**Hand-over after the visit: foldable caged selfie camera drone**

The customer is a travel-gear brand that sells only online. Its buyers film themselves on walks and holidays, have never flown anything, and launch from the palm without a controller. Its last drone came back too often, with parts broken in the post or in the first crash. They want 100,000 a year.

What they ask for:

- Open, no more than 195 x 165 x 45 mm. Folded, no more than 120 x 165 x 40 mm, for a jacket pocket.
- Under 250 g ready to fly, so that most owners avoid the heavier registration class.
- 0.26 h (15.6 minutes) in the air on one battery. The owner changes the battery without tools.
- Folds and unfolds within a few seconds, stays open in flight and shut in a pocket.
- A closing hand must be kept from the blades. A palm pressing with 5 N at one spot underneath must not reach them.
- The brand has chosen the camera: 14 mm square, 15.8 mm long over the lens, 107° view. It must look straight down and 25° up, and stay level when the drone banks 30°. Owners will clip a 1 g filter in front of the lens.
- Charging by USB-C; films also go on a microSD card (15 x 11 x 1 mm).
- Works in air up to 40 °C.
- Survives a 1 m drop in its posting carton.
- The repair centre changes a propeller with one screwdriver.

It will sell at about 500 dollars, so they aim at a factory cost of 160.

We are a consumer-electronics maker with our own toolroom, moulding hall, machining, board line and assembly. Regional suppliers do stamping, die casting, metal injection, turned parts, springs, rubber, extrusions, glass, motors and batteries.

## Design

**What the brief comes down to**

I work to a mass of 192.5 g, or 1.89 N. With four rotors each carries 0.47 N in hover. I ask 1 N of each at full throttle, 2.1 times the weight in all, for gusts and for stopping. Other load cases are a palm under the blades, a knock on the rim and a drop in the carton.

**Getting 173 mm into a pocket**

1. *Two rigid wings, two rotors each, fold 90° down beside each other.* Each wing is 68.5 mm wide and 16.8 mm thick. Folded flat under the body instead, they would stack to 36.2 + 2 x 16.8 = 70 mm, against the 40 allowed.
2. *The pivots lie inside the body, 10.2 mm from the middle and 10 mm above the floor.* A hinge at the body's side, 17 mm out, would have to lie 4 mm above the floor for the wings to swing clear under the belly, and folded they would then be 2 x (17 + 12.8) = 60 mm thick. With the inner pivot they end flush with the 34 mm body. The belly's edges are rounded about the pivots so that the wings can pass.
3. *The fold is worked by hand.* Motors would cost mass and money for a movement made twice a flight. A spring of about 24 N/mm, compressed 1.6 mm, presses a cam into each rear hinge arm with 39 N. On 45° flanks at 2.4 mm radius that holds 94 N mm before friction. A wing of about 29 g at 42 mm needs 12 N mm. The notches lie 5° beyond the stops, so the wing is pressed onto them without rattle.
4. *Lift holds the wings open.* Two rotors at 1 N, 41.8 mm from the pivot, give 84 N mm, which the arms carry into steel bracket plates. Magnets in the outer rims hold the folded wings together.

**Sixteen minutes from a small battery**

5. *Four 59 mm propellers.* Ideal hover power is √(1.89³ / (2 x 1.2 x 0.0109)) = 16 W. At 50 mm it would be 19 W, and the battery has nothing to spare.
6. *Direct drive by 1103 outrunners.* At 1.47 mN m/A, less 0.3 A no-load current, 2.7 A gives 3.5 mN m and 4.8 A gives 6.6. I estimate 3.25 to 3.5 mN m in hover, which is right at the rating. At the peak torque a rotor then gives about 0.9 N, a little short of the 1 N I ask, so the motors must grow. Each shaft runs in two 1.5 x 4 ball bearings.
7. *Two 1,920 mAh cells in series.* 7.4 V x 1.92 Ah = 14.2 Wh, and 14.2 / 53 W = 0.268 h. One cell voltage would double the current from 7 to 14 A. The pack hooks in at its front end and its tail swings down 13° onto two latches, which the owner pinches to free it.

**Keeping hands and blades apart**

8. *A cage above, a guard below.* The cage takes the knocks, so it is tough unfilled nylon. The guard must not bend into the blades, so it is glass-filled, with ribs 1.0 wide and 2.4 high. I estimate 0.3 mm/N at worst, so 5 N moves it 1.5 mm out of the 2.4 mm below the blades.
9. *One round seat, six slots.* Cage and guard shrink differently. A spigot at the inner rail sets the guard's place; every other seat is a slot that points at it, with 0.35 mm of room each way for the screw.

**A steady picture under a low nose**

10. *Pitch outside, roll inside.* A fork as wide as the body that rolled 30° would lift one side by 17 x sin 30° = 8.5 mm, and its cheeks end only 0.5 mm under the nose. So a barrel pitches between two fixed cheeks and the camera rolls within it.
11. *Both axes are direct drives of 1 mN m rated torque.* A filter on the hood, 13 mm out, asks 0.001 x 9.81 x 13 = 0.13 mN m about the pitch axis. Swinging about 15 g of barrel and camera up to 120°/s in 0.05 s adds some 0.05. Bonded seats leave no backlash. On plain slopes the filter's clip would find no hold, so the hood has a groove 0.4 mm deep above its glass and another below. Hooks 0.6 mm thick that end 10 mm ahead of the pitch axis come, with the camera 30° up, to 13.8 x cos 73.5° = 3.9 mm ahead of it; the bridge begins at 3.5.
12. *Four silicone dampers carry the fork.* A post with a wide-headed screw catches it after 0.4 mm, to keep a drop from tearing them.

**Heat in a closed body**

13. Processor, memory and radio give 3.4 + 0.8 + 0.9 = 5.1 W. They press through pads on one finned aluminium sink of about 100 mm outline x 45 mm = 4,500 mm². Air enters through the belly grille and leaves by twenty vents in the rotors' suction.

**Making it at 100,000 a year**

- Body shells, keys, cheeks and barrel: PC-ABS, injection moulded. The chassis needs no slides, since its side openings are notches in the rim or in the deck's edge. The camera hood needs two, for the grooves of the filter's clip. The battery shell is the V0 grade, welded.
- Cages: PA6. Guards, propellers and gimbal bridge: PA6-GF30. Latches: acetal. Windows and light guide: polycarbonate. All moulded.
- Hinge arms and cams (420 stainless) and brackets (304): metal injection moulded, with arm and bracket bores reamed. The cost aim decides this: 400,000 arms a year are too many to mill from bar. The rear arm has notches on both faces, so one tool serves both wings.
- Dampers: liquid silicone. Sink: sawn from an extrusion. Gimbal hubs and cups: turned aluminium. Gimbal shafts: headed and ground. Springs: coiled.
- Four FR4 boards are made and populated in house.
- Bought: cells, motors, bearings, camera, display, sensors, chips, connectors, speaker, antennas, dome switches, thermal pads, cover glass, magnets, shims, pins and 76 screws, all with one T4 socket.

**Wires**

- Three wires from each motor run in a channel under its arm and cross close to the fold's axis, so their length hardly changes.
- The camera's and roll motor's wires leave through a hollow trunnion in the left cheek.
- Flat cables join boards, keys and rear sensors. Both large boards face down, so their sockets can be reached from the open belly.

**Putting it together**

1. Build both gimbal drives, close the barrel round them and the camera, and bond on the motor cheek.
2. Pin the hinge arms into their brackets. Fit motors, propellers and guards to the cages.
3. Pull the dampers into bridge and chassis, cut their tails flush, and drive the catch screw.
4. Fit antennas, keys and front cover, then rear sensors, latches and rear cap.
5. Hang the gimbal. Screw in the hinges and the power board.
6. Screw on the wings and plug in their leads. Add the main board and the belly cover.
7. Hook in the battery and press its tail down.

For service, a propeller is reached by seven guard screws and held by two more. Changing a wing means opening the belly and taking out the main board.

**Check against the brief**

The model below doesn't yet have thicker cells, stronger motors and the thicker wings for them, nor the closer ribs that keep fingers out, nor the microSD card's holder. These must be worked out, and the brand must have answered on downward shots, before its release.

| Target | Verdict |
|---|---|
| Open size | Met: 173 x 149 x 39.4 mm, of 195 x 165 x 45 |
| Folded size | Met: 105.7 x 149 x 34 mm, of 120 x 165 x 40; with thicker cells and wings at most 111.3 x 149 x 40 mm |
| Under 250 g | Met as modelled: I work to 192.5 g; my tally by piece is nearer 206 g, still inside. To be weighed again with thicker cells, stronger motors and more ribs, for which 250 - 206 = 44 g are left |
| 0.26 h | Missed: 0.268 h needs the whole charge and 192.5 g; at 206 g it is nearer 0.245 h. The pack needs thicker cells, for which 45 - 39.4 = 5.6 mm of height is free, and the rotors need stronger motors to carry them, for which each wing may grow (40 - 34) / 2 = 3 mm thicker, so that the blades come no nearer to the guard; both have to be sized together, within the 250 g |
| Battery without tools | Met: each latch moves in by 1.7 mm, and its finger holds by 1.2 mm |
| Palm launch, no controller | To be tested with beginners: button, mode ring and display are on top, the flight software is not in the model |
| Quick to fold, stays put | Holding met by calculation; time and feel to be tested |
| 5 N palm | To be tested: estimated 1.5 of 2.4 mm |
| Hand kept from blades | Missed: regular upper cells are 11.65 mm wide, side openings 9.6 mm high and some corner cells wider, while the blades turn only 16.8 - 9.8 = 7 mm under the cage's top, so a slim finger can reach them. Cage and guard need more ribs, first across those corners, until a jointed test finger reaches no blade through any opening; that costs some mass and lift |
| Camera angles | Tilt met: 90° down, 30° up. Level in a 30° bank: met from 30° up to 34° down, where it takes atan(tan 30° / cos 34°) = 35° of roll, all there is; missed further down, and straight down roll only turns the picture. Question to the brand: will a picture levelled by cropping do there, at full bank at most 107 - 2 x 30 = 47° wide, or is it worth a longer nose, in which roll sits outside pitch? |
| 1 g filter | Torque and room met by calculation, the clip's hold to be tested: it takes 0.13 of 1 mN m, snaps into the hood's two grooves and passes the bridge by 0.4 mm. Its frame may reach 14.5 mm ahead of the pitch axis and be 17 mm high. The glass's frame passes the floor by only 15.2 - √(13² + 6.6²) = 0.6 mm, which leaves no room for a filter, so the controller turns the camera down only in flight and levels it before landing |
| USB-C, microSD | USB-C met, by a receptacle in the tail. microSD open: the slot of 11.6 x 1.6 mm passes the 11 x 1 mm card, but its holder isn't in the model yet and must be placed on the main board; the card can be reached only with the left wing folded |
| 40 °C | To be tested; on the ground the controller slows the processor down |
| Carton drop, first crash | To be tested on rims, hinges and gimbal; the carton has yet to be drawn |
| Propeller change | Met: nine screws, one driver |
| 160 dollars, 100,000 a year | Not costed; hand folding, moulded steel and one rear arm for both sides serve it. Piece costs, mould cavities and assembly time must be worked out before release |

Weak spots that stay open:

- Hover torque sits at the motor's rating, at 206 g up to 7 % above it, and I expect windings near 100 °C. Lift and temperature need measuring on the first sample with the stronger motors.
- With the camera fully up, its hood passes the front dampers by about 0.4 mm, so their tails must be cut flush.
- The guards may show sink marks at their screw bosses.

design.py (build123d, millimetres) builds the pieces and their assembly, and ends with product, the parts list, where each made piece names the folder of its shop programs. Its other words: bodies: what moves as one, the first standing still; joins: how the copies of a body hold; joints: a tree, each at 0 in the pose drawn; stops: copies that meet at the end of a range; followers: pushed along until they touch; springs: their two ends; cables: drawn only; order: each copy with the way it comes from, and how far; show: about six seconds of the product at work; bends: pressed aside as the other moves; yearly: how many are made in a year; spec: the ratings, loads, sizes and flows of such a product; drives: what moves each axis; tools: tool points with their payload; balances: it walks, flies, swims or balances. Part 1 of 3:

FILE: design.py
"""Folding, caged self-flying camera drone: x across the wings, the nose toward -y, wings open on the floor."""

import functools
import math

from build123d import *


# ---------------------------------------------------------------- general sizes
DRAFT = 0.6  # on skins, ribs and bosses
WALL, CASE_WALL = 1.0, 1.2  # shells of the body; the deep ones are thicker
PLAY = 0.2  # between mouldings that move on each other
SCREW_D, SCREW_PITCH, HEAD_D, HEAD_H = 1.4, 0.3, 2.6, 0.6  # M1.4 with a hexalobular socket
PILOT_D, CLEAR_D, SINK_D, BOSS_D = 1.1, 1.6, 3.0, 3.2
PILOT_DEPTH = 3.6
SIDES = (1, -1)

# ---------------------------------------------------------------- axes
FOLD_X, FOLD_Z, FOLD_ANGLE = 10.2, 10.0, 90  # pivot that gives both envelopes
ROTOR_X, REAR_Y, FRONT_Y = 52.0, 40.5, -27.0
ROTOR_YS = (REAR_Y, FRONT_Y)
REAR_BLADE_ANGLE, FRONT_BLADE_ANGLE = 44, 29
GIMBAL_Y, GIMBAL_Z = -61.5, 15.2  # where pitch and roll cross, so high that the lens sweeps clear of the floor
PITCH_RANGE, ROLL_RANGE, ROLL_STOP = (-30, 90), (-35, 35), 38

# ---------------------------------------------------------------- wing (the right one; corners are x, y, radius)
WING_TOP, RAIL_X, TIP_X = 16.8, 18.0, 86.5
WING = [(RAIL_X, 66, 3), (RAIL_X, -42.5, 3), (23.4, -51, 2), (23.4, -71, 1.5), (27, -74.5, 1.5), (54, -74.5, 12), (TIP_X, -50, 22), (TIP_X, 52, 20), (71.4, 72.7, 11), (22.3, 72.7, 1.5)]
RIM_WIDTHS = (3.0, 3.0, 2.6, 2.8, 2.0, 2.2, 3.2, 2.4, 1.8, 3.2)  # from each corner to the next
RIM_BEVELS = (0.1, 0.1, 0.1, 0.6, 0.8, 0.9, 1.2, 1.0, 0.5, 0.4)
DOME_WIDTHS = (0.2, 0.2, 0.2, 6.4, 9.0, 8.0, 8.0, 6.0, 1.2, 0.8)  # over these the lattice falls to the rim
FLANGE_WIDTHS = (3.0, 3.0, 5.4, 4.0, 2.2, 2.4, 4.3, 3.0, 2.5, 4.0)  # rim of the guard
RIM_Z, BEVEL_Z, BAND_Z, SIDE_WALL = 13.2, 14.8, 12.2, 1.3  # side of the cage
LATTICE_H, RIB_W, RIB_FILLET = 1.8, 1.2, 0.6
LATTICE_Z = WING_TOP - LATTICE_H
RIB_ANGLE, RIB_FIRST, RIB_PITCH, RIB_BEND = 54.5, 7.5, 12.85, 15.0  # long diagonals
BAR_FIRST, BAR_PITCH = 26.1, 12.8  # lengthwise bars into which they bend
CORNER_RIB = -7.4  # the short diagonal in the front inner corner
CROSS_ANGLE = 40.5
CROSS_RIBS = [(-3.4, 57, 78), (-16.8, 26, 54.5), (-37.5, 47.4, 84), (-56.5, 25.5, 68.2), (-71, 76.4, 84)]  # offset, from x, to x
GUARD_CROSS_RIB = (16.5, 20, 38.9)
ARM_W, ARM_BLEND = 3.3, 1.2  # motor arms, and how far their blends reach from each corner
LEAD_WAY, LEAD_WAY_X, LIP_H, PILOT_H = 2.1, 29.0, 1.6, 0.8  # channel for three wires under each arm, and the motor's pilot
RAIL_PAD = [(20, 41), (22.7, 41), (22.7, 61), (20, 64)]
RIM_PAD = [(85, 35), (81.4, 32), (81.4, 20), (85, 20)]
RIM_WEBS = [[(77.3, -48.1), (83, -48.1), (77.3, -55)], [(38.9, -66), (38.9, -73), (35.5, -73), (38, -68.5), (36.5, -65)], [(38.9, 66), (38.9, 72), (34.6, 72)]]
PAD_D, DISH_D, DISH_H, PAD_SEAT_Z, MOTOR_Z = 14.3, 11.4, 0.35, 16.0, 14.6
MOTOR_HOLES_R, MOTOR_BASE_D = 3.4, 12.0
POST_TOP_D, POST_FOOT_D = 5.2, 3.4  # side posts between the windows
POSTS = [(18.6, 66), (18.6, 35.6), (18.6, 21), (18.6, -8), (18.6, -22), (24, -57.5), (25.5, -72.5), (38.9, -73.9), (65, -65.4), (85.3, -37), (85.9, -22), (85.9, -7.5), (85.9, 7.5), (85.9, 37), (83.5, 54.5), (54, 72.1), (38.9, 72.1)]
GUARD_SPIGOTS = [(20.1, 6), (84, 22)]  # the first post sets the guard's place, the second its angle
GUARD_SCREWS = [*GUARD_SPIGOTS, (25.6, -66), (51.7, -71.8), (79, -52), (70.6, 68.8), (24.2, 70.2)]
GUARD_FLOAT = 0.25  # each way along the guard's slots, since cage and guard shrink differently
GUARD_H, GUARD_WALL, FLANGE_T, GUARD_BOSS_D, GUARD_SEAT_Z = 2.6, 1.1, 1.1, 4.6, 1.0
GUARD_RIB_W, GUARD_LATTICE_H = 1.0, 2.4  # glass-filled, they give 0.2 to 0.3 mm a newton and lie 2.4 or more under the blades
GUARD_RING_D, GUARD_LAND_D, SPIGOT_D, SPIGOT_H = 15.0, 3.8, 2.5, 0.5
MAGNET_AT, MAGNET_D, MAGNET_H, EYE_D, EYE_FLOOR = (82.3, 0.6), 4.0, 2.0, 5.8, 0.8
RAIL_SEAT_Z, ROOT_Z = 16.2, RIM_Z  # over the hinge arms the rail is solid down to ROOT_Z
ROOT_BEAMS = [[(18.6, 35), (21.3, 35), (21.3, 62), (23.5, 66), (23.5, 70), (21.6, 70), (18.6, 65.6)],
              [(18.6, -21), (18.6, -42.3), (24, -50.8), (24, -66), (27, -66), (27, -50), (21.8, -41.5), (21.8, -21)]]
REAR_HINGE_Y, FRONT_HINGE_Y, HINGE_W = 57.5, -35.7, 4.2
REAR_ROOT_X, REAR_ROOT_PITCH = 19.5, 10.0
REAR_ROOT_SCREWS = [(REAR_ROOT_X, REAR_HINGE_Y + s * REAR_ROOT_PITCH / 2) for s in SIDES]
FRONT_ROOT_SCREWS, ROOT_SWELL_D = [(REAR_ROOT_X, -39.5), (24.8, -52.0)], 4.6

# ---------------------------------------------------------------- rotor motor (size 1103) and propeller
MOTOR_BASE_H, BELL_D, BELL_TOP, BELL_END, BELL_PLATE = 1.6, 14.0, 2.2, 7.8, 1.4  # down from the mounting face
SHAFT_D, BEARING_D = 1.5, 4.0
PROP_HOLES_R, HUB_H, HUB_FLOOR, HUB_RECESS_D = 2.6, 2.2, 1.6, 11.6
BLADES, BLADE_EDGE, BLADE_CROWN, CAMBER = 4, 0.65, 0.4, 0.04
# a blade runs straight out of a thick root that flares into the hub, so that its own pull does not bend it
BLADE = [  # radius, leading edge across, trailing edge across, their heights, thickness (38 mm of pitch)
    (6.2, 3.0, -2.6, -1.3, -1.3, 1.8), (7.6, 2.8, -1.7, -0.6, -1.2, 2.0), (10, 4.8, -2.6, 1.6, -1.4, 1.5), (12.5, 6.0, -3.0, 2.6, -1.5, 1.1),
    (15.5, 6.6, -2.8, 2.4, -1.4, 1.05), (19, 6.8, -2.2, 1.9, -1.0, 1.05), (22.5, 6.7, -1.5, 1.4, -0.8, 1.05), (25.5, 5.4, -0.8, 0.9, -0.6, 1.05),
    (28, 3.3, -0.3, 0.4, -0.4, 1.0), (29.4, 1.9, 0.2, 0.1, -0.3, 0.8)]

# ---------------------------------------------------------------- hinges (about the pivot)
PIN_D, PIN_HOLE_D, CAM_BORE, REAR_PIN_L, FRONT_PIN_L = 2.0, 2.1, 2.05, 18.0, 8.0
PIN_SEAT_D = PIN_D - 0.02  # reamed, for a press fit on the m6 pin
STOP_H, KNUCKLE_R = 3.2, 2.9  # the arm stops on the bracket's plate, STOP_H above the pin
ROOT_T, ROOT_W, ROOT_TOP = 2.0, 3.2, ROOT_Z - FOLD_Z  # the arm's plate under the wing's rail
BRACKET_T, BRACKET_HALF, LUG_T, LUG_R, LUG_PLAY = 0.9, 15.5, 1.4, 2.4, 0.1
BRACKET_Z, BRACKET_W = FOLD_Z + STOP_H, 7.6
FRONT_FLOAT = 0.5  # the front arm slides on its pin as the nylon wing swells
BRACKET_SCREW_X = 3.6
CAM_L, CAM_R, CAM_REACH, CAM_CLEAR = 2.4, 2.8, 2.4, 0.1
NOTCH_HALF, NOTCH_DEPTH, RIB_H = 0.9, 0.7, 0.75
NOTCH_LEAD = 5  # degrees by which each notch lies beyond its stop: the cam stays on the flank and presses the wing against the stop
CAM_GAP = CAM_CLEAR + CAM_REACH * math.sin(math.radians(NOTCH_LEAD))
CAM_LIFT = RIB_H - CAM_GAP
DETENT_WIRE, DETENT_D, DETENT_COILS, DETENT_FREE, DETENT_L = 0.9, 4.8, 4.5, 9.6, 8.0
CAM_Y = REAR_HINGE_Y - HINGE_W / 2 - CAM_GAP
SPRING_Y = CAM_Y - CAM_L - DETENT_L
REAR_LUGS = (SPRING_Y - LUG_T / 2, REAR_HINGE_Y + HINGE_W / 2 + LUG_PLAY + LUG_T / 2)
FRONT_LUGS = tuple(FRONT_HINGE_Y + s * (HINGE_W / 2 + FRONT_FLOAT + LUG_T / 2) for s in SIDES)
BRACKET_SCREWS = [(s * BRACKET_SCREW_X, y) for y in (REAR_HINGE_Y, FRONT_HINGE_Y) for s in SIDES]
LEAD_D, LEAD_PITCH, LEAD_SLOT = 0.9, 0.95, 3.6  # three AWG 24 wires in thin-wall FEP to each motor

# ---------------------------------------------------------------- body (outlines at the widest line, right halves from the nose back)
HALF, TOP_Z = 17.0, 39.0
BELLY_R = HALF - FOLD_X  # the wings swing round this edge
BELLY_Z, DECK_Z, NOSE_Z, SHOULDER_Z, TAIL_SLOPE_Z = FOLD_Z - BELLY_R, 21.5, 33.5, 36.0, 30.0
FLOOR_Z, CHIN_Z = BELLY_Z + WALL, 6.4
BULKHEAD_Y, SEAM_Y, SEAM_APEX_Y, SEAM_R, CAP_Y = -48.5, -31.0, -27.6, 58, 55.5
TAIL = [(HALF, 66, 6), (13, 73.8, 2.5), (0, 75, 80)]
SNOUT = [(0, -68.8, 60), (12, -67.4, 4.5), (HALF, -58.5, 14)]
SEAM = [(HALF, SEAM_Y, 0.5), (0, SEAM_APEX_Y, SEAM_R)]
SHOULDER, SNOUT_SLOPE, SNOUT_CORNER_SLOPE, TAIL_SLOPE, TAIL_CORNER_SLOPE = 1.1, 3.4, 2.0, 5.8, 2.7
WINDOW_Y, WINDOW_W, WINDOW_L, WINDOW_R = -37.5, 17.7, 10.0, 1.6
BUTTON_Y, BUTTON_D, RING_D = -53.6, 13.2, 17.6
KEY_R, ARROW, ARROW_LINE = 7.8, 1.5, 0.5
RING_RISE = 0.4  # the ring is dished: its rim stands proud for a fingertip and shields the button
KEY_ARM_W, KEY_ARM_R, KEY_ARM_ANGLE = 1.6, 10.2, 45  # four arms keep the button level
KEY_LIFT, ROCK_ANGLE = 0.15, 2.0  # the keys float on their domes, so that no tolerance presses one
LIGHT_W, LIGHT_TOP, LIGHT_BACK = 6.3, 37.0, -65.0
RING_Z, LIP_W, LEDGE_T, PANE_T = 37.7, 3.0, 1.0, 1.2  # under the front cover
BELLY_TAB_YS, FLEX_SLOT_YS = (-16.3, 14.0, 47.0), (-41.0, 66.4)
FLEX_SLOT_WS = (2.4, 1.6)  # the front slot passes the antennas' U.FL plugs, 2 across
DIMPLE_PITCH, DIMPLE_FIRST_Y, DIMPLE_ROWS, DIMPLE_R, DIMPLE_DEEP, DIMPLE_FAINT = 4.45, -9.9, 13, 2.45, 0.55, 0.1
LID_T = 1.5  # top of the battery, under the dimples
REAR_WINDOW_W, REAR_WINDOW_TOP = 19.0, 29.0
BELLY_WINDOW_Y, BELLY_WINDOW_W, BELLY_WINDOW_L = 38.4, 17.0, 9.0
# cooling air comes in by the belly's grille, runs along the sink's fins and past the drivers, and leaves by vents in the rotors' suction
GRILLE_W, GRILLE_PITCH, GRILLE_SLOTS, GRILLE_XS = 3.2, 4.4, 7, (2.0, 9.8)
VENT_W, VENT_PITCH, VENTS, VENT_Z, VENT_GROUP_YS = 3.0, 5.0, 5, 17.2, (-13.5, 42.3)
SPEAKER_Y, SPEAKER_D, SPEAKER_H = -36.0, 9.0, 2.5
USB_W, USB_H, USB_L, USB_Y = 8.94, 3.26, 7.35, 74.3  # USB-C receptacle's shell
USB_PEGS, USB_PEG_HOLE_D = [(s * 2.89, -6.28) for s in SIDES], 0.65  # its pegs, from its mouth
CARD_Y, CARD_W, CARD_H, NAIL_W, NAIL_H = -8.0, 11.6, 1.6, 7.0, 2.8  # way for a microSD card, 11 x 1

# ---------------------------------------------------------------- boards and their screws
BOARD_T, KEY_BOARD_T, BOARD_HALF, BOARD_WAIST = 1.0, 0.8, 14.3, 7.2
MAIN_Z, POWER_Z, KEY_Z = 10.6, 16.5, 34.8  # main board and power board lie face down, so that their sockets look at the open belly
MAIN_TOP, KEY_TOP, KEY_SEAT_Z = MAIN_Z + BOARD_T, KEY_Z + KEY_BOARD_T, KEY_Z - 1.8
BOARD_FRONT, BOARD_REAR, POWER_FRONT, POWER_REAR, BOARD_HOLE_D = -30.5, 42.5, -28.8, 32.4, 1.7
MAIN_SCREWS = [(s * 11.8, 7.0) for s in SIDES]
THROUGH_SCREWS = [(s * x, y) for x, y in ((11.8, -21.0), (11.8, 34.8), (8.8, 68.6)) for s in SIDES]  # belly cover and main board together
NOSE_SCREW = (0, -44.5)
PLUG_Y, PLUG_W, PLUG_L, BLADE_PINS, BLADE_PITCH, BLADE_H, SOCKET_H = -25.6, 15.0, 4.6, 6, 2.2, 4.0, 6.0
POWER_SCREWS = [(s * x, y) for x, y in ((9.8, PLUG_Y), (12.2, 18.4)) for s in SIDES]  # the front pair takes the battery plug's force at its ends
CAP_SCREWS = [(s * 12.4, 68.7) for s in SIDES]
COVER_SCREWS = [(s * 12.2, -41.6) for s in SIDES]
KEY_SCREWS = [(s * 12.0, -56.0) for s in SIDES]
KEY_PEGS = [(s * 11.0, -48.8) for s in SIDES]
MIC_AT, MIC_HOLE_D = (0, -59.0), 0.5
KEY_SOCKET, LINK_AT = (4.0, -45.5), (11.4, 26.5)
MOTOR_SOCKET_X, MOTOR_SOCKET_YS, MOTOR_SOCKET_L, MOTOR_PIN_PITCH = 6.0, (27.6, -12.0), 8.4, 2.0
GIMBAL_SOCKET, CAMERA_SOCKET, KEY_CABLE_SOCKET, REAR_SOCKET, SPEAKER_SOCKET = (3.5, -27.8), (-3.4, -23.0), (5.5, -23.0), (0.8, 62.6), (-11.0, -14.4)
ANTENNA_SOCKETS = [(8.0, -17.9), (2.0, -17.9)]
PROCESSOR_AT, MEMORY_AT, RADIO_AT = (CAMERA_SOCKET[0], 6.0), (2.55, 21.45), (5.5, -8.7)
CHIP_W, RADIO_W, MEMORY_W, MEMORY_L, CHIP_H, GAP_PAD_T, PAD_GAP = 12.0, 8.0, 11.5, 13.0, 1.2, 1.0, 0.75  # the sink squeezes the pads by a quarter
SINK_Y, SINK_L, SINK_CHANNEL, FIN_T, FIN_PITCH, FINS = 8.7, 45.0, 3.4, 0.9, 2.6, 4  # fins to each side of the channel: 4400 mm2 in all
SINK_TOP = MAIN_Z - CHIP_H - PAD_GAP
SINK_SCREWS = [(0, SINK_Y + s * (SINK_L / 2 - 2)) for s in SIDES]
DOME_D, DOME_H, DOME_T = 5.0, 0.3, 0.05

# ---------------------------------------------------------------- battery and its latch
CELL_W, CELL_L, CELL_T, CELL_Y, TAB_X = 30.0, 70.0, 7.0, 14.8, 8.0
PACK_BOARD_Y, PACK_BOARD_W, PACK_BOARD_H = PLUG_Y + PLUG_L / 2 + BOARD_T, 28.0, 13.6
TOE_XS, TOE_L, TOE_H, TOE_PLAY = (8.8, 13.8), 1.6, 2.2, 0.1  # two toes beside the socket hook under the tower's wall
SWING_Z, SWING_ANGLE, HEEL = 36.8, 13, 1.1  # the pack swings in nose first, about its upper front edge; its heel is cut back for that
LATCH_Y, LATCH_W, LATCH_H, LATCH_TRAVEL, LATCH_INNER, LATCH_PLAY = 61.9, 10.0, 10.0, 1.7, 5.0, 0.15  # a fingertip sinks 2.2 into a window this size
LATCH_FRONT, LATCH_REAR = LATCH_Y - LATCH_W / 2, LATCH_Y + LATCH_W / 2
LATCH_SPRING_AT = (LATCH_FRONT + 2.2, DECK_Z + 2.8)  # y and z, as near to the fingers as it will go
FINGER_X0, FINGER_X1, FINGER_Y, CATCH, RAMP_ANGLE = 7.0, 10.4, 52.4, 1.2, 25
TONGUE_W, TONGUE_H = 6.0, 4.2  # holds the pack's tail between the latches
RELIEF_W, RELIEF_DEPTH = 3.6, 0.6  # the tongue's back stands clear of the rear cap's gate
LATCH_WIRE, LATCH_SPRING_D, LATCH_COILS, LATCH_FREE = 0.35, 3.4, 7, 12.5

# ---------------------------------------------------------------- gimbal (about the crossing of its axes)
BARREL_R, BARREL_HALF, FACE_H, BEZEL, BEZEL_T = 12.3, 12.5, 15.6, 1.0, 0.7  # the face's heights
GLASS_W, GLASS_H, GLASS_T, LENS_HOLE_D = 19.0, 12.0, 0.5, 10.6
CLIP_GROOVE, CLIP_W = [(-10.8, 8.1), (-10.0, 8.5), (-10.0, 9.5), (-10.8, 9.5)], 6.2  # y and z of the groove above the glass, for a filter's clip
CHEEK_X, CHEEK_R, CHEEK_END_R, CHEEK_BAND = 12.8, 12.2, 10.4, 0.7
BARREL_SCREWS = [(s * 7.8, t * 8.6) for s in SIDES for t in SIDES]
CORING_D, CORING_DEPTH, CORINGS = 1.7, 4.0, [(s * 10.4, t * 9.6) for s in SIDES for t in SIDES]  # keep the hood's corners thin
BRIDGE_Z, BRIDGE_BLOCK_H, EAR_T = 28.6, 3.2, 1.5
EAR_SCREW_YS = (-52.0, -60.0)
CATCH_AT, CATCH_PLAY, CATCH_HEAD_D = (0, -54.5), 0.4, 5.6  # a post through the bridge limits the dampers' travel in a crash
DAMPERS = [(s * 5.8, y) for y in (-53.5, -62.0) for s in SIDES]
DAMPER_HEAD_D, DAMPER_HEAD_H, DAMPER_NECK_D, DAMPER_BULB_D, DAMPER_BORE = 3.8, 0.5, 2.8, 4.6, 1.4
DAMPER_TAIL_D, DAMPER_TAIL_L, EYE_CHAMFER = 2.4, 6.0, 0.3
# one direct drive, along its axis from the back of the hub
HUB_FLANGE_D, HUB_FLANGE_T, HUB_FLATS, HUB_STEP_D, HUB_STEP, HUB_SEAT_D, HUB_L = 10.0, 0.8, 8.6, 6.6, 1.7, 5.6, 3.8
RING_W, RING_FLANGE_D, RING_FLANGE_T, RING_SPLIT_D = 1.2, 5.0, 0.4, 2.6  # flanged bearing 1.5 x 4 x 1.2
STATOR_D, STATOR_L, MAGNET_BORE, MAGNET_OUTSIDE = 11.0, 2.0, 11.4, 13.2
CUP_D, CUP_RIM, CUP_FLOOR, CUP_BACK, CUP_FLANGE_D, CUP_FLATS, CUP_PILOT_D, CUP_L = 14.8, 1.6, 4.6, 5.6, 16.2, 15.0, 3.6, 6.6
CUP_CHAMFER = 0.4  # the rim runs clear of the barrel's round back
HUB_BORE, JOURNAL_D = BEARING_D + 0.02, SHAFT_D - 0.02  # the thin rings slide in and are bonded under a light preload
HUB_SINK, CUP_HOLE_D, SHAFT_HEAD_D, SEAT_X = 1.1, 1.5, 2.4, 9.2
PITCH_HUB_X, ROLL_HUB_Y = HALF - WALL, 9.8
IDLER_BORE, IDLER_D, IDLER_W, IDLER_X = 5.0, 8.0, 2.0, -(BARREL_HALF - WALL)  # bearing 5 x 8 x 2
CAMERA_W, CAMERA_L, CAMERA_CORNER, LENS_D, LENS_FRONT = 14.0, 8.0, 4.0, 10.0, -11.6
ROLL_LUG_W, ROLL_LUG_R, ROLL_LUG_L = 2.0, 7.6, 3.0  # under the lens, between two ribs of the hood


# ================================================================ sketches and features that many pieces use
def lean(height):
    """How far a drafted face moves over that height."""
    return abs(height) * math.tan(math.radians(DRAFT))


def both(half):
    """A list of corners or edges for the right half, continued round the left."""
    if not isinstance(half[0], tuple):
        return [*half, *half[::-1]]
    return [*half, *((-c[0], *c[1:]) for c in half[::-1] if c[0])]


def plan(corners, z=0.0, inset=0.0):
    """An anticlockwise outline with rounded corners at height z, each edge moved in by its inset."""
    count = len(corners)
    insets = list(inset) if isinstance(inset, (list, tuple)) else [inset] * count
    points = [Vector(c[0], c[1], z) for c in corners]
    ways = [(points[(k + 1) % count] - points[k]).normalized() for k in range(count)]
    rounds = []
    for k, corner in enumerate(corners):
        a, b = ways[k - 1], ways[k]
        turn = math.atan2(a.cross(b).Z, a.dot(b))
        point = points[k] + (a * -insets[k] + b * insets[k - 1]) / math.sin(turn)
        radius = corner[2] if len(corner) > 2 else 0
        if radius:
            radius = max(radius - math.copysign((insets[k - 1] + insets[k]) / 2, turn), min(radius, 1.5))
        reach = radius * math.tan(abs(turn) / 2)
        rounds.append((point - a * reach, point + (b - a).normalized() * radius * (1 / math.cos(turn / 2) - 1), point + b * reach, radius))
    edges = []
    for k, (start, middle, end, radius) in enumerate(rounds):
        if radius:
            edges.append(Edge.make_three_point_arc(start, middle, end))
        edges.append(Edge.make_line(end, rounds[(k + 1) % count][0]))
    return Face(Wire(edges))


def oblong(x0, x1, y0, y1, radius=0):
    """The corners of a rectangle."""
    (x0, x1), (y0, y1) = sorted((x0, x1)), sorted((y0, y1))
    return [(x0, y0, radius), (x1, y0, radius), (x1, y1, radius), (x0, y1, radius)]


def lofted(corners, *levels, on=Plane.XY):
    """A solid through an outline at several (height, inset) levels."""
    return Solid.make_loft([on * plan(corners, z, inset).outer_wire() for z, inset in levels], ruled=True)


def pad(corners, root, end, mode=Mode.ADD, on=Plane.XY):
    """An outline extruded from its root, with draft if it is over 3 high."""
    if abs(end - root) > 3:
        loft([on * plan(corners, root), on * plan(corners, end, lean(end - root))], ruled=True, mode=mode)
    else:
        extrude(on * plan(corners, root), amount=end - root, dir=on.z_dir, mode=mode)


def slab(corners, start, end, mode=Mode.ADD, on=Plane.XY):
    """An outline extruded straight."""
    extrude(on * plan(corners, start), amount=end - start, dir=on.z_dir, mode=mode)


def bosses(places, d, root, end, mode=Mode.ADD, on=Plane.XY):
    """Round bosses, or cored holes, of diameter d at their free end, with draft if they are over 3 long."""
    length = abs(end - root)
    with Locations(*(on * Location((x, y, root), (180 * (end < root), 0, 0)) for x, y in places)):
        if length > 3:
            Cone(d / 2 + lean(length), d / 2, length, align=(Align.CENTER, Align.CENTER, Align.MIN), mode=mode)
        else:
            Cylinder(d / 2, length, align=(Align.CENTER, Align.CENTER, Align.MIN), mode=mode)


def rods(places, d, start, end, mode=Mode.ADD, on=Plane.XY):
    """Plain cylinders."""
    with Locations(*(on * Pos(x, y, (start + end) / 2) for x, y in places)):
        Cylinder(d / 2, abs(end - start), mode=mode)


def holes(places, d, start, end, on=Plane.XY):
    """Plain holes."""
    rods(places, d, start, end, Mode.SUBTRACT, on)


def turned(profile, mode=Mode.ADD, on=Plane.XY):
    """A profile of (radius, height) revolved about the plane's normal."""
    revolve(on * Face(Wire.make_polygon([(r, 0, z) for r, z in profile])), Axis(on.origin, on.z_dir), mode=mode)


def notches(boxes, rim, top):
    """Notches that open from a shell's rim, with draft."""
    return [lofted(box, (rim - 0.5, -lean(top - rim + 0.5)), (top, 0)) for box in boxes]


def ring_of(count, radius, first=0, centre=(0, 0)):
    """Places evenly spaced on a circle."""
    angles = [math.radians(first + 360 * k / count) for k in range(count)]
    return [(centre[0] + radius * math.cos(a), centre[1] + radius * math.sin(a)) for a in angles]


CENTRE = [(0, 0)]
ALONG_X = Plane.YZ  # sketch in (y, z), heights are x
ALONG_Y = Plane.ZX  # sketch in (z, x), heights are y
FRONT = Plane.XZ  # sketch in (x, z), heights are -y


# ================================================================ wings
def on_diagonal(offset, x):
    """The point at x on a long diagonal rib."""
    a = math.radians(RIB_ANGLE)
    return x, (offset - x * math.sin(a)) / math.cos(a)


def on_cross(offset, x):
    """The point at x on a cross rib."""
    a = math.radians(CROSS_ANGLE)
    return x, (offset + x * math.sin(a)) / math.cos(a)


def rib_paths(cross_ribs):
    """Centre lines of the lattice: each diagonal bends into a lengthwise bar at the rear, the front or both."""
    paths = []
    for k in range(7):
        offset = RIB_FIRST + k * RIB_PITCH
        rear_x, front_x = BAR_FIRST + (k - 3) * BAR_PITCH, BAR_FIRST + (k + 1) * BAR_PITCH
        rear = [(rear_x, 76), on_diagonal(offset, rear_x)] if k >= 3 else [on_diagonal(offset, RAIL_X)]
        front = [on_diagonal(offset, front_x), (front_x, -76)] if k <= 3 else [on_diagonal(offset, TIP_X)]
        paths.append(rear + front)
    paths.append([on_diagonal(CORNER_RIB, BAR_FIRST - RIB_W), on_diagonal(CORNER_RIB, BAR_FIRST + BAR_PITCH)])
    return paths + [[on_cross(offset, x0), on_cross(offset, x1)] for offset, x0, x1 in cross_ribs]


def rib_face(path, width=RIB_W):
    """A rib of even width along a path with rounded bends."""
    points = [Vector(*p) for p in path]
    ways = [(b - a).normalized() for a, b in zip(points, points[1:])]
    sides = []
    for side in SIDES:
        corners = []
        for k, point in enumerate(points):
            a, b = ways[max(k - 1, 0)], ways[min(k, len(ways) - 1)]
            shift = Vector(a.Y + b.Y, -a.X - b.X) * (side * width / 2 / (1 + a.dot(b)))
            radius = RIB_BEND + side * math.copysign(width / 2, a.cross(b).Z) if 0 < k < len(ways) else 0
            corners.append(((point + shift).X, (point + shift).Y, radius))
        sides.append(corners)
    return plan(sides[0] + sides[1][::-1])


def rounded_openings(sketch):
    """The lattice's cells with their corners rounded where the edges are long enough, more widely along the motor arms; slivers are filled."""
    cells = []
    for cell in sketch.faces():
        if cell.area < 4:
            continue
        edges, corners = cell.outer_wire().order_edges(), []
        for before, after in zip(edges, [*edges[1:], edges[0]]):
            turn, room, corner = math.radians((before % 1).get_angle(after % 0)), 0.48 * min(before.length, after.length), after @ 0
            on_arm = any(math.isclose(abs(corner.Y - y), ARM_W / 2) for y in ROTOR_YS) and ARM_BLEND < room
            if turn > 0.25 and RIB_FILLET * math.tan(turn / 2) < room:
                corners.append((corner, max(RIB_FILLET, on_arm * ARM_BLEND / math.tan(turn / 2))))
        for corner, radius in corners:
            cell = cell.fillet_2d(radius, cell.vertices().sort_by_distance(corner)[:1])
        cells.append(cell)
    return cells


@functools.cache
def cage_openings():
    with BuildSketch() as cells:
        add(plan(WING, 0, RIM_WIDTHS))
        for path in rib_paths(CROSS_RIBS):
            add(rib_face(path), mode=Mode.SUBTRACT)
        for y in ROTOR_YS:
            add(plan(oblong(RAIL_X, ROTOR_X, y - ARM_W / 2, y + ARM_W / 2)), mode=Mode.SUBTRACT)
        with Locations(*((ROTOR_X, y) for y in ROTOR_YS)):
            Circle(PAD_D / 2, mode=Mode.SUBTRACT)
        for web in (RAIL_PAD, RIM_PAD, *RIM_WEBS):
            Polygon(*web, align=None, mode=Mode.SUBTRACT)
        with Locations(*GUARD_SCREWS):
            Circle(BOSS_D / 2 + 0.3, mode=Mode.SUBTRACT)
        with Locations(FRONT_ROOT_SCREWS[0]):
            Circle(ROOT_SWELL_D / 2, mode=Mode.SUBTRACT)
    return rounded_openings(cells.sketch)


def cage_room(rise=0.0, thin=0.0):
    """The hollow under the cage's lattice."""
    wall = SIDE_WALL - thin
    dome = [max(w, SIDE_WALL + 0.1) + 0.5 - thin for w in DOME_WIDTHS]
    return lofted(WING, (-1, wall - lean(RIM_Z + 1)), (RIM_Z + rise, wall), (LATTICE_Z + rise, dome))


def wing_outside():
    return lofted(WING, (GUARD_H, lean(RIM_Z - GUARD_H)), (RIM_Z, 0), (BEVEL_Z, RIM_BEVELS), (WING_TOP, DOME_WIDTHS))


def side_windows():
    """What is open between the posts of the cage's side."""
    with BuildPart() as windows:
        slab(oblong(0, 100, -90, 90), 0, BAND_Z)
        for place in POSTS + GUARD_SCREWS:
            with Locations((*place, GUARD_H - 0.5)):
                Cone(POST_FOOT_D / 2, POST_TOP_D / 2, BAND_Z - GUARD_H + 1, align=(Align.CENTER, Align.CENTER, Align.MIN), mode=Mode.SUBTRACT)
    return windows.part


def motor_screws(y):
    return ring_of(3, MOTOR_HOLES_R, centre=(ROTOR_X, y))


def pad_recess(y):
    """The three-lobed seat of a motor's screws."""
    with BuildSketch(Plane.XY.offset(PAD_SEAT_Z)) as seat:
        with Locations(*motor_screws(y)):
            Circle(SINK_D / 2 + 0.2)
        with Locations((ROTOR_X, y)):
            RegularPolygon(MOTOR_HOLES_R + 1.8, 3)
            Circle(MOTOR_HOLES_R + SINK_D / 2 + 0.25, mode=Mode.INTERSECT)
    return seat.sketch


def root_notches():
    """Where the hinge arms' plates and the motors' leads pass under the inner rail."""
    rear = oblong(RAIL_X - 1, RAIL_X + 4, REAR_Y - LEAD_SLOT / 2, REAR_ROOT_SCREWS[0][1] + ROOT_W / 2 + PLAY)
    front = oblong(RAIL_X - 1, RAIL_X + 9.5, FRONT_ROOT_SCREWS[1][1] - ROOT_W / 2 - PLAY, FRONT_Y + LEAD_SLOT / 2)
    return rear, front


@functools.cache
def make_right_cage():
    with BuildPart() as screw_posts:  # for the guard's screws
        bosses(GUARD_SCREWS, BOSS_D, LATTICE_Z + 0.2, GUARD_H)
        add(lofted(WING, (GUARD_H, 0), (RIM_Z, 0.1), (BEVEL_Z - 0.1, [b + 0.1 for b in RIM_BEVELS]), (WING_TOP - 0.1, [w + 0.1 for w in DOME_WIDTHS])), mode=Mode.INTERSECT)
    with BuildPart() as cage:
        add(wing_outside())
        add(cage_room(), mode=Mode.SUBTRACT)
        add(side_windows(), mode=Mode.SUBTRACT)
        for beam, notch in zip(ROOT_BEAMS, root_notches()):
            slab(beam, ROOT_Z, LATTICE_Z + 0.2)
            add(notches([notch], GUARD_H, ROOT_Z), mode=Mode.SUBTRACT)
        for y in ROTOR_YS:
            rods([(ROTOR_X, y)], PAD_D - 0.2, LATTICE_Z - PILOT_H, LATTICE_Z + 0.2)
            slab(oblong(LEAD_WAY_X, ROTOR_X, y - ARM_W / 2, y + ARM_W / 2), LATTICE_Z - LIP_H, LATTICE_Z + 0.2)
            holes([(ROTOR_X, y)], MOTOR_BASE_D + PLAY, MOTOR_Z - 2, MOTOR_Z)  # pilot for the motor's base
            slab(oblong(LEAD_WAY_X - 1, ROTOR_X - MOTOR_BASE_D / 2 + 0.5, y - LEAD_WAY / 2, y + LEAD_WAY / 2), LATTICE_Z - 2, LATTICE_Z, Mode.SUBTRACT)
            turned([(0, -DISH_H), (DISH_D / 2 - 0.5, -DISH_H), (DISH_D / 2, 0), (0, 0)], Mode.SUBTRACT, Plane((ROTOR_X, y, WING_TOP)))
            extrude(pad_recess(y), amount=1, dir=(0, 0, 1), mode=Mode.SUBTRACT)
            holes(motor_screws(y), CLEAR_D, MOTOR_Z - 1, WING_TOP)
        add(screw_posts.part)
        bosses(GUARD_SPIGOTS, SPIGOT_D, GUARD_H, GUARD_H - SPIGOT_H + 0.1)
        bosses(GUARD_SCREWS, PILOT_D, GUARD_H - SPIGOT_H, GUARD_H + PILOT_DEPTH + 2, Mode.SUBTRACT)
        for x, y in REAR_ROOT_SCREWS + FRONT_ROOT_SCREWS:  # seats for the heads, open toward the body
            slab([(x - 4, y - SINK_D / 2, 0), (x + SINK_D / 2, y - SINK_D / 2, 1.4), (x + SINK_D / 2, y + SINK_D / 2, 1.4), (x - 4, y + SINK_D / 2, 0)], RAIL_SEAT_Z, WING_TOP + 1, Mode.SUBTRACT)
        holes(REAR_ROOT_SCREWS + FRONT_ROOT_SCREWS, CLEAR_D, ROOT_Z - 1, WING_TOP)
        extrude(cage_openings(), amount=WING_TOP + 1, dir=(0, 0, 1), mode=Mode.SUBTRACT)
    return cage.part


def mirrored(piece):
    with BuildPart() as other:
        add(piece)
        mirror(about=Plane.YZ, mode=Mode.REPLACE)
    return other.part


def make_left_cage():
    return mirrored(make_right_cage())


def guard_seats(places, d, z=0.0):
    """A round of diameter d at the guard's first screw, and at each other place a slot of that width that points at it."""
    x0, y0 = places[0]
    with BuildSketch(Plane.XY.offset(z)) as seats:
        with Locations((x0, y0)):
            Circle(d / 2)
        with Locations(*(Pos(x, y) * Rot(0, 0, math.degrees(math.atan2(y - y0, x - x0))) for x, y in places[1:])):
            SlotCenterToCenter(2 * GUARD_FLOAT, d)
    return seats.sketch


def guard_openings(rim):
    with BuildSketch() as cells:
        add(plan(WING, 0, rim))
        for path in rib_paths([*CROSS_RIBS, GUARD_CROSS_RIB]):
            add(rib_face(path, GUARD_RIB_W), mode=Mode.SUBTRACT)
        with Locations(*((ROTOR_X, y) for y in ROTOR_YS)):
            Circle(GUARD_RING_D / 2, mode=Mode.SUBTRACT)
            Circle(GUARD_RING_D / 2 - RIB_W)
        with Locations(*GUARD_SCREWS):
            Circle(GUARD_BOSS_D / 2, mode=Mode.SUBTRACT)
        with Locations(MAGNET_AT):
            Circle(EYE_D / 2, mode=Mode.SUBTRACT)
    return rounded_openings(cells.sketch)


@functools.cache
def make_right_guard():
    """The lower lattice repeats the upper one, with an open ring under each hub; its ribs run on over the flange to the wall."""
    edge = lean(RIM_Z - GUARD_H)
    with BuildPart() as guard:
        add(lofted(WING, (0, [edge + 0.6 * b for b in RIM_BEVELS]), (GUARD_SEAT_Z, edge), (GUARD_H, edge)))
        extrude(plan(WING, GUARD_LATTICE_H, edge + GUARD_WALL), amount=GUARD_H, dir=(0, 0, 1), mode=Mode.SUBTRACT)
        extrude(guard_openings(FLANGE_WIDTHS), amount=GUARD_H, dir=(0, 0, 1), mode=Mode.SUBTRACT)
        extrude([Pos(0, 0, FLANGE_T) * cell for cell in guard_openings(edge + GUARD_WALL)], amount=GUARD_H, dir=(0, 0, 1), mode=Mode.SUBTRACT)
        extrude(guard_seats(GUARD_SCREWS, GUARD_LAND_D), amount=GUARD_H)  # lands for the posts run down through the bevel and keep a wall round each screw's head
        rods([MAGNET_AT], EYE_D, GUARD_LATTICE_H, GUARD_H)
        holes([MAGNET_AT], MAGNET_D + 0.1, EYE_FLOOR, GUARD_H)
        extrude(guard_seats(GUARD_SCREWS, SINK_D - 0.2), amount=GUARD_SEAT_Z, mode=Mode.SUBTRACT)
        extrude(guard_seats(GUARD_SCREWS, CLEAR_D), amount=GUARD_H, mode=Mode.SUBTRACT)
        extrude(guard_seats(GUARD_SPIGOTS, SPIGOT_D + 0.1, GUARD_H - SPIGOT_H), amount=SPIGOT_H, mode=Mode.SUBTRACT)
    return guard.part


def make_left_guard():
    return mirrored(make_right_guard())


# ================================================================ propellers and rotor motors
def blade_line(row, rise, edge_rise):
    """Leading edge, middle and trailing edge of a blade's section, lifted off its camber line."""
    radius, lead, trail, lead_z, trail_z, _ = row
    middle_z = (lead_z + trail_z) / 2 + CAMBER * (lead - trail)
    return Vector(radius, lead, lead_z + edge_rise), Vector(radius, (lead + trail) / 2, middle_z + rise), Vector(radius, trail, trail_z + edge_rise)


def blade_section(row):
    thick = row[-1]
    edge = max(BLADE_EDGE, thick - BLADE_CROWN)
    upper, lower = blade_line(row, thick / 2, edge / 2), blade_line(row, -thick / 2, -edge / 2)[::-1]
    return Face(Wire([Edge.make_three_point_arc(*upper), Edge.make_line(upper[2], lower[0]), Edge.make_three_point_arc(*lower), Edge.make_line(lower[2], upper[0])]))


PROP_SCREWS = ring_of(2, PROP_HOLES_R, 45)


@functools.cache
def make_anticlockwise_propeller():
    with BuildPart() as blade:
        loft([blade_section(row) for row in BLADE])
    with BuildPart() as propeller:
        rods(CENTRE, BELL_D, -HUB_H, 0)
        with PolarLocations(0, BLADES):
            add(blade.part)
        holes(CENTRE, HUB_RECESS_D, -HUB_H, -HUB_FLOOR)
        holes(CENTRE, SHAFT_D + 0.05, -HUB_H, 0)
        holes(PROP_SCREWS, CLEAR_D, -HUB_H, 0)
    return propeller.part


def make_clockwise_propeller():
    with BuildPart() as propeller:
        add(make_anticlockwise_propeller())
        mirror(about=Plane.XZ, mode=Mode.REPLACE)
    return propeller.part


def wound_stator(bore, outside, start, end, winding):
    """Nine teeth on a yoke, with a coil on each."""
    with BuildSketch(Plane.XY.offset(start)) as core:
        Circle(outside / 2)
        Circle(outside / 2 - 0.4, mode=Mode.SUBTRACT)
        with PolarLocations(outside / 2, 9, start_angle=20):
            Rectangle(1.2, 0.7, mode=Mode.SUBTRACT)
        with PolarLocations((outside + bore) / 4, 9):
            Rectangle((outside - bore) / 2 - 0.4, 0.9)
        Circle(bore / 2 + 0.5)
        Circle(bore / 2, mode=Mode.SUBTRACT)
    extrude(core.sketch, amount=end - start)
    with BuildSketch(Plane.XY.offset(start - winding)) as coils:
        with PolarLocations((outside + bore) / 4 + 0.1, 9):
            RectangleRounded((outside - bore) / 2 - 1.3, 2.1, 0.4)
    extrude(coils.sketch, amount=end - start + 2 * winding)


def magnet_poles(bore, outside, start, end):
    """Twelve arc magnets inside a steel ring."""
    with BuildSketch(Plane.XY.offset(start)) as poles:
        Circle(outside / 2)
        Circle(bore / 2, mode=Mode.SUBTRACT)
        with PolarLocations(bore / 2, 12):
            Rectangle(1.1, 0.4, mode=Mode.SUBTRACT)
    extrude(poles.sketch, amount=end - start)


def make_motor_stator():
    """Base, bearing tube and windings, hanging from the mounting face at z = 0."""
    with BuildPart() as stator:
        turned([(2.2, 0), (MOTOR_BASE_D / 2, 0), (MOTOR_BASE_D / 2, -MOTOR_BASE_H), (2.6, -MOTOR_BASE_H), (2.6, -5.9), (BEARING_D / 2, -5.9), (BEARING_D / 2, -0.9), (2.2, -0.9)])
        wound_stator(5.2, 11.3, -5.6, -2.6, 0.5)
        holes(ring_of(3, MOTOR_HOLES_R), SCREW_D, -MOTOR_BASE_H, 0)
    return stator.part


def make_motor_bearing():
    with BuildPart() as bearing:
        turned([(SHAFT_D / 2 + 0.02, 0), (1.1, 0), (1.1, 0.2), (1.6, 0.2), (1.6, 0), (BEARING_D / 2, 0), (BEARING_D / 2, 2), (1.6, 2), (1.6, 1.8), (1.1, 1.8), (1.1, 2), (SHAFT_D / 2 + 0.02, 2)])
    return bearing.part


def make_motor_bell():
    """Bell, magnets, shaft and its clip."""
    plate = BELL_PLATE - BELL_END
    with BuildPart() as bell:
        turned([(0, -0.2), (SHAFT_D / 2, -0.2), (SHAFT_D / 2, -0.55), (1.3, -0.55), (1.3, -0.85), (SHAFT_D / 2, -0.85), (SHAFT_D / 2, -5.95), (1.1, -5.95), (1.1, plate), (6.5, plate), (6.5, -BELL_TOP),
                (BELL_D / 2, -BELL_TOP), (BELL_D / 2, 0.4 - BELL_END), (BELL_D / 2 - 0.4, -BELL_END), (SHAFT_D / 2, -BELL_END), (SHAFT_D / 2, -9.6), (0.5, -9.9), (0, -9.9)])
        magnet_poles(11.7, 13.2, -5.8, -2.4)
        holes(ring_of(4, PROP_HOLES_R, 45), SCREW_D, -BELL_END, plate)
        holes(ring_of(4, 4.8), 2.4, -BELL_END, plate)
    return bell.part


# ================================================================ hinges
def arm_profile():
    """Side view of a hinge arm: its shoulder stops the open wing, its heel the folded one."""
    end, under = REAR_ROOT_X - FOLD_X, ROOT_TOP - ROOT_T
    return [(-STOP_H, -KNUCKLE_R, 0.2), (1.3, -KNUCKLE_R, KNUCKLE_R), (6.2, under, 2), (end, under, 0), (end, ROOT_TOP, 0), (3.6, STOP_H, 0.3),
            (2.8, KNUCKLE_R, 0.3), (-KNUCKLE_R, KNUCKLE_R, KNUCKLE_R), (-KNUCKLE_R, -0.8, 0.3), (-STOP_H, -1.6, 0.3)]


def detent_rib(y, way, turn, root, height, reach, mode):
    """A 45 degree rib, or notch, right across a face square to the pin."""
    plane = Plane((0, y, 0), x_dir=(0, 0, 1), z_dir=(0, way, 0)).rotated((0, turn, 0))
    loft([plane * plan(oblong(-reach, reach, -root, root)), plane * plan(oblong(-reach, reach, -root, root), height, (height, 0, height, 0))], ruled=True, mode=mode)


def rear_arm_blank(bore):
    rail, reach = RAIL_X - FOLD_X, (REAR_ROOT_PITCH + ROOT_W) / 2
    with BuildPart() as arm:
        slab(arm_profile(), -HINGE_W / 2, HINGE_W / 2, on=FRONT)
        for side in SIDES:
            pad(oblong(rail, rail + ROOT_W, ROOT_TOP - ROOT_T, ROOT_TOP), 0, side * reach, on=FRONT)
            for turn in (NOTCH_LEAD, -FOLD_ANGLE - NOTCH_LEAD):  # on both faces, so that it serves both wings
                detent_rib(side * HINGE_W / 2, -side, turn, NOTCH_HALF, NOTCH_DEPTH, CAM_REACH + 0.25, Mode.SUBTRACT)
        holes(CENTRE, bore, -HINGE_W, HINGE_W, FRONT)
    return arm.part


def make_rear_hinge_arm():
    with BuildPart() as arm:
        add(rear_arm_blank(PIN_HOLE_D))
        holes([(x - FOLD_X, y - REAR_HINGE_Y) for x, y in REAR_ROOT_SCREWS], SCREW_D, 0, ROOT_TOP)
    return arm.part

def front_root():
    """The front arm's plate follows the step in the wing's rail."""
    (x0, y0), (x1, y1) = [(x - FOLD_X, y - FRONT_HINGE_Y) for x, y in FRONT_ROOT_SCREWS]
    rail, half = RAIL_X - FOLD_X, ROOT_W / 2
    return [(rail, HINGE_W / 2, 0), (rail, y0 - 3, 3), (x1 - half + 0.2, y1 + 1, 1), (x1 - half + 0.2, y1 - half, 1), (x1 + half, y1 - half, 1), (x1 + half, y1 + 2, 2), (rail + ROOT_W - 0.2, y0 - 2.2, 1), (rail + ROOT_W - 0.2, HINGE_W / 2, 0.5)]


def make_right_front_hinge_arm():
    with BuildPart() as arm:
        slab(arm_profile(), -HINGE_W / 2, HINGE_W / 2, on=FRONT)
        slab(front_root(), ROOT_TOP - ROOT_T, ROOT_TOP)
        holes(CENTRE, PIN_HOLE_D, -HINGE_W, HINGE_W, FRONT)
        holes([(x - FOLD_X, y - FRONT_HINGE_Y) for x, y in FRONT_ROOT_SCREWS], SCREW_D, ROOT_TOP - ROOT_T, ROOT_TOP)
    return arm.part


def make_left_front_hinge_arm():
    return mirrored(make_right_front_hinge_arm())


def bracket_lug(x, y):
    with BuildPart() as lug:
        pad(oblong(x - 3, x + 3, y - LUG_T / 2, y + LUG_T / 2), STOP_H, -LUG_R)
        slab([(x - 2.1, -LUG_R, 1.9), (x + 2.1, -LUG_R, 1.9), (x + 2.9, STOP_H, 0), (x - 2.9, STOP_H, 0)], -20, 20, Mode.INTERSECT, FRONT)
    return lug.part


def bracket(hinge_y, lugs):
    """A plate across the body with a pair of lugs for each wing; built about the pivots' line at its hinge."""
    y0, y1 = min(lugs) - hinge_y - LUG_T / 2 - 0.3, max(lugs) - hinge_y + LUG_T / 2 + 0.3
    with BuildPart() as plate:
        slab(oblong(-BRACKET_HALF, BRACKET_HALF, -HINGE_W / 2 - 0.4, HINGE_W / 2 + 0.4), STOP_H, STOP_H + BRACKET_T)
        slab(oblong(-FOLD_X, FOLD_X, -BRACKET_W / 2, BRACKET_W / 2), STOP_H, STOP_H + BRACKET_T)
        for side in SIDES:
            x = side * FOLD_X
            slab(oblong(x - 3.4, x + 3.4, y0, y1, 0.5), STOP_H, STOP_H + BRACKET_T)
            for y in lugs:
                add(bracket_lug(x, y - hinge_y))
        holes([(s * FOLD_X, 0) for s in SIDES], PIN_SEAT_D, -20, 20, FRONT)
        holes([(s * BRACKET_SCREW_X, 0) for s in SIDES], CLEAR_D, 0, 5)
    return plate.part


def make_rear_hinge_bracket():
    return bracket(REAR_HINGE_Y, REAR_LUGS)


def make_front_hinge_bracket():
    return bracket(FRONT_HINGE_Y, FRONT_LUGS)


def make_detent_cam():
    """Slides on the pin; its flat back runs under the bracket's plate."""
    with BuildPart() as cam:
        slab([(-CAM_R, -CAM_R, 2.6), (CAM_R, -CAM_R, 2.6), (CAM_R, STOP_H - 0.05, 0.3), (-CAM_R, STOP_H - 0.05, 0.3)], 0, CAM_L, on=FRONT)
        detent_rib(0, 1, 0, NOTCH_HALF + CAM_CLEAR, RIB_H, CAM_REACH, Mode.ADD)
        holes(CENTRE, CAM_BORE, -2, CAM_L, FRONT)
    return cam.part


def coil(outer, wire, length):
    with BuildPart() as spring:
        rods(CENTRE, outer, 0, length)
        holes(CENTRE, outer - 2 * wire, 0, length)
    return spring.part


def make_detent_spring():
    return coil(DETENT_D, DETENT_WIRE, DETENT_L)


def chamfered_rod(d, length):
    with BuildPart() as rod:
        rods(CENTRE, d, 0, length)
        chamfer(rod.edges().filter_by(GeomType.CIRCLE), 0.2)
    return rod.part


def screw(length, head_d=HEAD_D):
    """Low head with a hexalobular socket; the shank points to -z."""
    with BuildPart() as body:
        turned([(0, -length), (0.5, -length), (SCREW_D / 2, 0.2 - length), (SCREW_D / 2, 0), (head_d / 2, 0), (head_d / 2, HEAD_H - 0.15), (head_d / 2 - 0.2, HEAD_H), (0, HEAD_H)])
        slab([p for pair in zip(ring_of(6, 0.7), ring_of(6, 0.48, 30)) for p in pair], 0.15, HEAD_H, Mode.SUBTRACT)
    return body.part


# ================================================================ body
HULL = both([(HALF, BULKHEAD_Y, 0), *TAIL])
TOWER = both([(HALF, BULKHEAD_Y, 0), *SEAM])
NOSE = both([*SNOUT, *SEAM])
CAP = both([(HALF, CAP_Y, 0.5), *TAIL])
PACK = [(0, SEAM_APEX_Y, SEAM_R), (HALF, SEAM_Y, 0.5), (HALF, CAP_Y, 0.5), (-HALF, CAP_Y, 0.5), (-HALF, SEAM_Y, 0.5)]
DECK_UNDER = DECK_Z - WALL
VENT_YS = [y + (k - (VENTS - 1) / 2) * VENT_PITCH for y in VENT_GROUP_YS for k in range(VENTS)]
GRILLE_YS = [SINK_Y + (k - (GRILLE_SLOTS - 1) / 2) * GRILLE_PITCH for k in range(GRILLE_SLOTS)]
USB_Z = MAIN_Z - USB_H / 2
HINGE_SLOTS = [(y - half, y + half) for y, half in ((REAR_HINGE_Y, HINGE_W / 2 + PLAY), (FRONT_HINGE_Y, HINGE_W / 2 + FRONT_FLOAT), (REAR_Y, LEAD_SLOT / 2), (FRONT_Y, LEAD_SLOT / 2))]


def skin(z):
    """How far the body's sides have drawn in at height z."""
    return lean(z - FOLD_Z)


def chassis_room(wall=WALL):
    return lofted(HULL, (FOLD_Z - 1, wall - lean(1)), (DECK_Z - wall, wall + skin(DECK_Z - wall)))


def toe(side, ahead, behind, wider=0.0):
    """An outline at one of the battery's toes, from ahead of the seam to behind it."""
    inner, outer = [(side * x, SEAM_APEX_Y + (SEAM_Y - SEAM_APEX_Y) * x / HALF) for x in (TOE_XS[0] - wider, TOE_XS[1] + wider)]
    (x0, y0), (x1, y1) = sorted((inner, outer))
    return [(x0, y0 - ahead), (x1, y1 - ahead), (x1, y1 + behind), (x0, y0 + behind)]


def chassis_notches():
    """Hinge arms and leads, the card and a fingernail's way to it, the gimbal's cables, and the battery's toes."""
    sides = [(s * (HALF - 1.7), s * (HALF + 1)) for s in SIDES]
    return (notches([oblong(*xs, *ys) for xs in sides for ys in HINGE_SLOTS], FOLD_Z, BRACKET_Z + 0.5)
            + [notches([oblong(*sides[1], CARD_Y - w / 2, CARD_Y + w / 2)], FOLD_Z, MAIN_TOP + h)[0] for w, h in ((CARD_W, CARD_H), (NAIL_W, NAIL_H))]
            + notches([oblong(s * 11.6, s * 14.6, BULKHEAD_Y - 1, BULKHEAD_Y + 2) for s in SIDES], FOLD_Z, GIMBAL_Z + 1.5)
            + notches([toe(s, TOE_L + 0.3, 0.3, PLAY) for s in SIDES], DECK_UNDER, DECK_Z + TOE_H + TOE_PLAY))


def vents():
    """Notches in the deck's edge above the wings' rails; the battery closes their tops."""
    return [lofted(oblong(s * (HALF - 1.6), s * (HALF + 1), y - VENT_W / 2, y + VENT_W / 2), (VENT_Z, 0), (DECK_Z + 0.5, -lean(DECK_Z - VENT_Z))) for s in SIDES for y in VENT_YS]


def damper_eyes(mouth, way):
    """Holes for the dampers' necks, with a lead-in on the side from which the heads are pulled through."""
    r = DAMPER_NECK_D / 2
    for x, y in DAMPERS:
        turned([(0, 0), (r + EYE_CHAMFER, 0), (r, EYE_CHAMFER), (r, WALL), (0, WALL)], Mode.SUBTRACT, Plane((x, y, mouth), z_dir=(0, 0, way)))


def usb_mouth():
    """Way for a USB-C receptacle, partly in the chassis but mostly in the belly cover."""
    half, low, high = USB_W / 2 + PLAY, USB_Z - USB_H / 2 - PLAY, USB_Z + USB_H / 2 + PLAY
    slab(both([(half, low, 1.3), (half, high, 0.7)]), -USB_Y - 2, -USB_Y + 1.6, Mode.SUBTRACT, FRONT)
